**Reusable sealing mat for 96 round-well deep plates**

**Who and why**
- Laboratories store, shake, freeze and sample 2 ml deep-well plates. They need one cover that limits evaporation, splashes and carry-over, lets pipettes in while it stays on, and can be used again.
- Volume: 200,000 a year.

**What it must fit**
- Polypropylene plate, 8 rows by 12 columns at 9.00 mm pitch. Footprint 127.76 x 85.48 mm; well A1 is 14.38 and 11.24 mm from the edges.
- Round wells, 8.5 mm bore, ±0.1 mm between plate lots, 41.9 mm deep.
- Tips and needles, singly or in heads, with shafts up to 5 mm where they pass the mat.

**Targets**
- Stays at least 1.5 mm inside the footprint on every side.
- Adds no more than 1 mm to the plate's height, for stacking.
- Mass 20 g at most.
- Goes on by thumb or hand roller, with no more than 30 N at a time.
- Comes off with a pull of 10 N at most, while the other hand holds the plate.
- A tip reaches to within 2 mm of the well's bottom with 4 N at most, and the well is covered again afterwards. No pressure seal is needed.
- The mat stays seated when a tip is drawn out.
- Way round clear at a glance; a place for a permanent lot mark.

**Environment**
- Storage from -80 °C.
- 10 steam cycles, 121 °C for 20 minutes, off the plate.
- Washing in water, ethanol and dilute bleach.

**Maker**
- A laboratory-ware firm with plastics and rubber moulding, thermoforming, die cutting, film lamination, ovens, a tool room and clean packing. Suppliers provide sheet, film, adhesives and small metal parts.

---

## What the plate and the pipette demand

The plate fixes the grid: 99 x 63 mm between outer well centres. The bore may be anything from 8.4 to 8.6 mm, so the seal must give. Four cases size the mat:

- Pressing on: a thumb covers about four wells, a full-width roller a column of eight.
- Taking off: 96 seals must not let go together.
- Piercing: a 5 mm shaft passes through, then the opening closes.
- Cold: rubber shrinks more than polypropylene, just where it has to press outward.

## How to close 96 wells

| Choice | Option | Outcome |
|---|---|---|
| Seal | Bonded film | Cannot be washed and reused; stays open after piercing |
| | Flat pad on the rims | A 0.25 mm ring round each well at 0.1 MPa needs about 66 N, held all the time, so a latched frame |
| | **A plug in each well** | Holds itself by friction, except as tips are drawn out |
| Plug | Solid | About 10 g more, so 26 g; about five times as stiff against squeeze as the hollow wall alone; 3.6 mm to pierce |
| | **Hollow, open upward** | Soft wall, thin floor, 16 g |
| Tightest place | Bead below a narrower neck | Undercut pocket; the bead is away from the sheet's support |
| | **Band at the root** | Draws straight out of its pocket; the sheet supports it |
| Access | Closed floor | A blunt tip must tear it, and the tear does not close cleanly |
| | **One straight slit** | The lips spring back face to face |

One sheet carries all the plugs, so the user lays them on together and none can be mislaid.

## A rubber for -80 and 121 °C

Thermoplastic elastomers soften and take a set in steam. EPDM bears steam but turns glassy well above -80 °C. Platinum-cured liquid silicone of 50 Shore A bears the steam, ethanol and dilute bleach, and stays rubbery further down than either, though it too is stiff at -80 °C. Its modulus is about 2.2 MPa.

## The plug, from nose to root

The plug is 2.8 mm long and works in three stages in an 8.5 mm bore:

- **Entry, 1.0 mm.** The nose has a 0.5 mm radius and measures 8.3 mm across just above it. It enters freely; in an 8.4 mm bore there is still 0.7 mm of free entry.
- **Lead-in, 0.6 mm.** A cone of 10 degrees a side meets the rim and squeezes the wall inward.
- **Sealing band, 1.2 mm.** It grows from 8.72 to 8.80 mm, a squeeze of 0.22 to 0.30 mm. In an 8.6 mm bore 0.12 to 0.20 mm remains.

The hollow is 6.3 mm at the top and leaves a wall of about 1.25 mm behind the band. As a plain ring, that wall presses with E·t·δ/r² = 2.2 x 1.25 x 0.13 / 3.75² = 0.025 MPa. Over the band that is 0.025 x π x 8.7 x 1.2 = 0.8 N. The sheet stiffens the root and adds the larger share. I estimate a total radial force of 3.9 N a plug, to be tested.

Cold decides where the band sits. Over 100 K, silicone shrinks about 0.02% per kelvin more than polypropylene: 0.0002 x 100 x 8.7 = 0.17 mm. A free plug would keep only 0.13 mm of squeeze at the root and 0.05 mm at the band's foot. Directly under the sheet, which the other plugs hold at the plate's pitch, the root is held open. Corner plugs get less of this help.

## The slit and the tip

The floor is 0.6 mm thick, with a 0.3 mm radius to the wall. Its flat part is 5.6 mm across, and the slit is 5.5 mm long, so it ends just short of the thicker material, which keeps it from running on.

A 5 mm shaft has a girth of 15.7 mm against 11 mm for the two lips, a stretch of 43%, which silicone takes elastically. The hollow leaves 0.6 mm a side round that shaft at the floor. All slits run along the rows, so straight comb blades can cut them.

## Sheet, tabs and peel

The sheet is 0.8 mm thick and flat on top; its underside lands on the rims and is the stop. At 2 mm it would break the height limit and add about 9 g, hollows allowed for.

Pulled straight, 96 plugs at an estimated 2.7 N each would hold with 260 N. Peeling tilts them out a few at a time: eight on the front at an estimated 0.7 N each make 5.6 N. The sheet therefore has to bend easily.

The outline is 123 x 80 mm. At the column 12 end a recess, 46 mm wide at its root and 6.5 mm deep, leaves a tab at each corner. The hand starts at a corner, where one plug leaves first. The H12 tab is about 10 mm wide at the fingers: 5.6 N / (10 x 0.8 mm²) = 0.7 MPa in tension, well below silicone's strength. Outline corners, tab roots included, have a 0.8 mm radius, because a sharp notch would start a tear.

Two 7 mm chamfers mark the row H edge, and the tabs mark column 12. A panel of 3 x 11 mm, 0.15 mm deep, on the A12 tab takes the lot mark.

## Moulding, then cutting

| Piece or step | Material | Process | What it asks of the shape |
|---|---|---|---|
| Mat | Silicone, translucent white | Liquid silicone injected into a closed, evacuated mould | Draft, no undercut, walls of 0.6 to 1.3 mm |
| 96 slits | – | Comb blades, after curing | Flat, thin floors; slits in straight rows |

One cavity at about 1.3 minutes a shot takes 200,000 x 1.3 / 60 = 4,300 hours of the year's 8,760, so one mould is enough if it runs in shifts.

The mould parts at the sheet's top face, so no flash crosses a sealing band. The lower plate has 96 pockets with 2 and 10 degrees of draft; the upper has 96 core pins with 1 degree. The price of a band wider than the bore is the steel between pockets: only 0.2 mm at its top, widening to about 0.5 mm at 1.8 mm down. The plates must be hardened and the mould filled evenly.

No parts are bought for the mat; the silicone comes in as liquid.

## Order of work

1. Mould, peel out and remove the gate.
2. Post-cure in a vented oven, then wash.
3. Slit. This comes after the oven, because fresh cuts can knit together when hot.
4. Inspect and pack, with a leaflet that limits the roller's width to 36 mm.

The user lays the mat on with A1 over A1 and presses it home from one short end to the other, four rows at a time.

## Check against the brief

| Target | Verdict |
|---|---|
| 1.5 mm inside the footprint | Met: 2.38 mm at the ends, 2.74 mm at the sides |
| Height added, 1 mm | Met: 0.8 mm |
| Mass, 20 g | Met: 14.2 cm³ x 1.13 g/cm³ = 16 g |
| Pressing on, 30 N | To be tested, by thumb or by a roller 36 mm wide: either covers four wells (4 x 9 = 36 mm), at an estimated 15 N, and 22 N in a dry 8.4 mm bore. A full-width roller would miss at worst: 26 N on a nominal column, rising to 30 N as the sheet lands, and about 45 N in that tight, dry case. So the leaflet in the pack limits the roller to 36 mm: 45 / 2 = 22 N, at the cost of a second pass |
| Taking off, 10 N | To be tested; estimated 5.6 N, and in a dry 8.4 mm bore, raised as the pressing force is, 5.6 x 22 / 15 = 8.2 N |
| Tip, 4 N, within 2 mm of the bottom | Reach met by the mat alone, to be checked with the grid on: the floor's top lies 2.2 mm below the rims, so 38 mm of travel from there leaves 41.9 - 2.2 - 38 = 1.7 mm. Force to be tested; estimated 2 N in and up to 3.1 N out, dry |
| Covered again after piercing | To be tested; the slit slows evaporation but holds no pressure. Splashes through it when the plate is shaken, and carry-over from drops that a tip leaves on the lips or in the hollow, aren't shown either and need their own tests before release |
| Stays seated as a tip leaves | Missed with wet bores: a plug then holds about 0.4 N against 1.3 N from a wet tip. Missed dry too in an 8.6 mm bore: an estimated 1.9 N of hold against 2.3 to 3.1 N. Dry in a nominal bore, 2.7 N of hold falls short of the upper 3.1 N, so the mat may lift there too. Before release the mat needs a rigid grid, open over each well, that clamps mat and plate down to the bench or deck during pipetting: eight tips can lift a loose plate with 8 x 3.1 = 25 N, a head of 96 with 96 x 3.1 = 298 N, and a hand holding the mat down would lie beside the needles. The grid must leave the tips their reach, and comes off for stacking. Its openings, its stiffness and its clamps for plate, bench and deck have still to be worked out |
| Way round, lot mark | Met: tabs and chamfers; panel |
| -80 °C | To be tested. Corner plugs are the weak spot and may lose nearly all their pressure once the rubber has taken a set. In an 8.6 mm bore a free plug keeps only 0.20 - 0.17 = 0.03 mm at the root and nothing at the band's foot, so the corner plugs' squeeze has to be worked out for that bore before release. Thaw before piercing or peeling |
| 10 steam cycles, washing | To be tested, also for slits that knit in the heat |

The main trade-off is the squeeze: more would help the cold corners, but it would raise the pressing force and thin the mould's steel further.

The model that follows shows the mat alone.

design.py (build123d, millimetres) builds the pieces and their assembly, and ends with product, the parts list, where each made piece names the folder of its shop programs. Its other words: bodies: what moves as one, the first standing still; order: each copy with the way it comes from, and how far; show: about six seconds of the product at work; limbs: a latch, tab or flap that bends as part of its piece; yearly: how many are made in a year; spec: the ratings, loads, sizes and flows of such a product.

FILE: design.py
from math import radians, tan

from build123d import *


# Plug grid: mates with an ANSI/SLAS 4 plate of 96 wells
PITCH, COLUMNS, ROWS = 9, 12, 8

# Sheet, centred on the grid; the recess leaves a pull tab at each side
LENGTH, WIDTH = 123, 80
SHEET = 0.8
CHAMFER, CORNER_R = 7, 0.8
RECESS_WIDTH, RECESS_DEPTH, RECESS_FLARE = 46, 6.5, 15
PANEL_AT, PANEL_LENGTH, PANEL_WIDTH = (58, 32), 11, 3
PANEL_DEPTH = 0.15

# Plug: mates with the round wells of a 2 ml deep-well plate. It is widest at its root and seals
# in the well's mouth, where the sheet, held at the plate's pitch, holds it open against cold shrink
WELL_D = 8.5  # bore of the plate's wells
SQUEEZE = 0.3  # on the diameter at the root: 3.5 % of the bore
PLUG_LENGTH = 2.8
BAND, BAND_DRAFT = 1.2, 2  # sealing band under the sheet
LEAD_IN, NOSE_R = 10, 0.5  # the cone under the band meets the rim, the nose passes clear
HOLLOW_D = 6.3
HOLLOW_DRAFT, FLOOR, FLOOR_R = 1, 0.6, 0.3

# Slit, along the rows: knife-cut after curing, so that its lips lie face to face through the floor
SLIT_LENGTH = 5.5
SLIT_GAP = 0.01  # the knife takes nothing away; this hairline keeps the two faces distinct

HEIGHT = PLUG_LENGTH + SHEET
TAB_ROOT = LENGTH / 2 - RECESS_DEPTH


def wells():
    return GridLocations(PITCH, PITCH, COLUMNS, ROWS)


def plug():
    """The outside of one plug, standing on its nose."""
    root_r = (WELL_D + SQUEEZE) / 2
    band_r = root_r - BAND * tan(radians(BAND_DRAFT))
    nose_r = band_r - (PLUG_LENGTH - BAND) * tan(radians(LEAD_IN))
    with BuildPart() as part:
        with BuildSketch(Plane.XZ) as section:
            Polygon((0, 0), (nose_r, 0), (band_r, PLUG_LENGTH - BAND), (root_r, PLUG_LENGTH), (0, PLUG_LENGTH), align=None)
            fillet(section.vertices().group_by(Axis.Y)[0].sort_by(Axis.X)[-1], NOSE_R)
        revolve(axis=Axis.Z)
    return part.part


def hollow():
    """The room in one plug, down to its floor."""
    with BuildPart() as part:
        with BuildSketch(Plane.XY.offset(HEIGHT)):
            Circle(HOLLOW_D / 2)
        extrude(amount=FLOOR - HEIGHT, taper=HOLLOW_DRAFT)
        fillet(part.faces().sort_by(Axis.Z)[0].edges(), FLOOR_R)
    return part.part


def envelope():
    """The sheet with its two pull tabs, and the plugs, still solid."""
    one_plug = plug()
    root = RECESS_WIDTH / 2
    mouth = root + RECESS_DEPTH * tan(radians(RECESS_FLARE))
    with BuildPart() as part:
        with BuildSketch(Plane.XY.offset(PLUG_LENGTH)) as outline:
            Rectangle(LENGTH, WIDTH)
            chamfer(outline.vertices().group_by(Axis.Y)[0], CHAMFER)  # row H side: shows the way round
            Polygon((TAB_ROOT, -root), (LENGTH / 2, -mouth), (LENGTH / 2, mouth), (TAB_ROOT, root), align=None, mode=Mode.SUBTRACT)
            fillet(outline.vertices(), CORNER_R)
        extrude(amount=SHEET)
        with wells():
            add(one_plug)
    return part.part


def moulding():
    """The mat as it leaves the mould, its floors still closed."""
    solid, one_hollow = envelope(), hollow()
    with BuildPart() as part:
        add(solid)
        with wells():
            add(one_hollow, mode=Mode.SUBTRACT)
        with BuildSketch(Plane.XY.offset(HEIGHT)):  # marking panel on the tab by A12
            with Locations(PANEL_AT):
                Rectangle(PANEL_WIDTH, PANEL_LENGTH)
        extrude(amount=-PANEL_DEPTH, mode=Mode.SUBTRACT)
    return part.part


def make_mat():
    blank = moulding()
    with BuildPart() as mat:
        add(blank)
        with BuildSketch():
            with wells():
                Rectangle(SLIT_LENGTH, SLIT_GAP)
        extrude(amount=HEIGHT, mode=Mode.SUBTRACT)
    return mat.part


if __name__ == "__main__":
    assembly = Compound(children=[
        Location((0, 0, 0)) * make_mat(),  # Mat-1
    ])

H1_X, H1_Y = -(COLUMNS - 1) * PITCH / 2, -(ROWS - 1) * PITCH / 2
FOLD_X = -H1_X - PITCH / 2  # between columns 11 and 12
PINCH = [LENGTH / 2 - 1.5, H1_Y + 2.5, PLUG_LENGTH]  # under the tab by H12
TIP_STROKE = 38  # from the plug's floor to just above the bottom of a well 41.9 deep
PEEL_STROKE = 135  # the pinch's rise until A1, the farthest plug, is out

product = {
    "name": "Sealing mat for a 96 round-well deep plate",
    "yearly": 200000,
    # Platinum-cured liquid silicone of 50 Shore A, post-cured and washed before it is slit; sterilising is left out
    "pieces": {"Mat": {"folder": "mat", "material": "silicone", "finish": "translucent white silicone"}},
    "bodies": {"mat": ["Mat-1"]},
    "limbs": [
        {"name": "peel", "of": "Mat-1", "box": [[FOLD_X, -WIDTH, -1], [LENGTH, WIDTH, HEIGHT + 1]],
         "at": [FOLD_X, 0, HEIGHT], "axis": [0, -1, 0], "range": [0, 180]},
    ],
    "order": [{"put": ["Mat-1"]}],
    "show": [
        {"move": {"peel": 120}, "seconds": 3},
        {"move": {"peel": 0}, "seconds": 3},
    ],
    "spec": {
        "size": [LENGTH, WIDTH, HEIGHT],
        "grams": 16,
        "mates": [["Mat-1", "pitch 9"], ["Mat-1", "wells 96"]],  # the plate's grid; the mat's margins are its own
        "wetted": ["Mat-1"],
        "meets": ["water", "ethanol", "bleach", "autoclave"],
        "range_c": [-80, 121],  # stiff when deep-frozen: thaw it before piercing or peeling
        # A seated plug presses on its well with 3.9 N; at a dry friction of 0.8 it holds 2.7 N straight, and tilts out at 0.7 N
        "acts": [
            {"act": "lift", "mate": "bench", "from": 0, "to": 150, "grip": "Mat-1", "at": PINCH,
             "by": ["weight of the length that hangs free"], "curve": [[0, 0], [LENGTH, 0.16], [150, 0.16]], "source": "worked"},
            # With a thumb or a 36 mm roller on column 1; a full-width roller would cover eight plugs, and take twice this
            {"act": "press half a column of plugs home", "mate": "96 round-well deep plate", "from": 0, "to": PLUG_LENGTH,
             "grip": "Mat-1", "at": [H1_X, H1_Y + 1.5 * PITCH, HEIGHT], "hold": "plate",
             "by": ["squeeze and friction of four plugs in the plate's wells"],
             "curve": [[0, 0], [1.1, 0], [1.8, 8.5], [2.4, 9], [PLUG_LENGTH - 0.05, 13], [PLUG_LENGTH, 15]], "source": "worked"},
            # In these two the hand grips the pipette; grip and at name where its tip bears
            {"act": "push a tip through a slit", "mate": "tip 200", "from": 0, "to": TIP_STROKE, "grip": "Mat-1",
             "at": [H1_X, H1_Y, FLOOR], "hold": "plate", "by": ["bending, stretch and friction of the slit's lips"],
             "curve": [[0, 0], [2, 0.2], [3, 0.15], [10, 0.3], [20, 0.55], [29, 1.05], [TIP_STROKE, 2]], "source": "worked"},
            {"act": "draw the tip out", "mate": "tip 200", "from": TIP_STROKE, "to": 0, "grip": "Mat-1",
             "at": [H1_X, H1_Y, FLOOR], "hold": "plate", "by": ["friction of the slit's lips"],
             "curve": [[TIP_STROKE, 0], [TIP_STROKE - 1, 2.3], [29, 0.95], [20, 0.45], [10, 0.2], [0, 0]], "source": "worked"},
            # The tab curls up and H12 leaves alone, then two plugs; the front widens to eight and narrows again toward A1
            {"act": "seal peel", "mate": "96 round-well deep plate", "from": 0, "to": PEEL_STROKE, "grip": "Mat-1", "at": PINCH,
             "hold": "plate", "by": ["friction of the plugs along the peel front in the plate's wells"],
             "curve": [[0, 0], [4, 0.1], [8.5, 0.7], [9.5, 0.1], [15, 1.4], [16, 0.2], [55, 5.6], [85, 5.6], [130, 0.9], [PEEL_STROKE, 0.16]],
             "source": "worked"},
        ],
    },
}
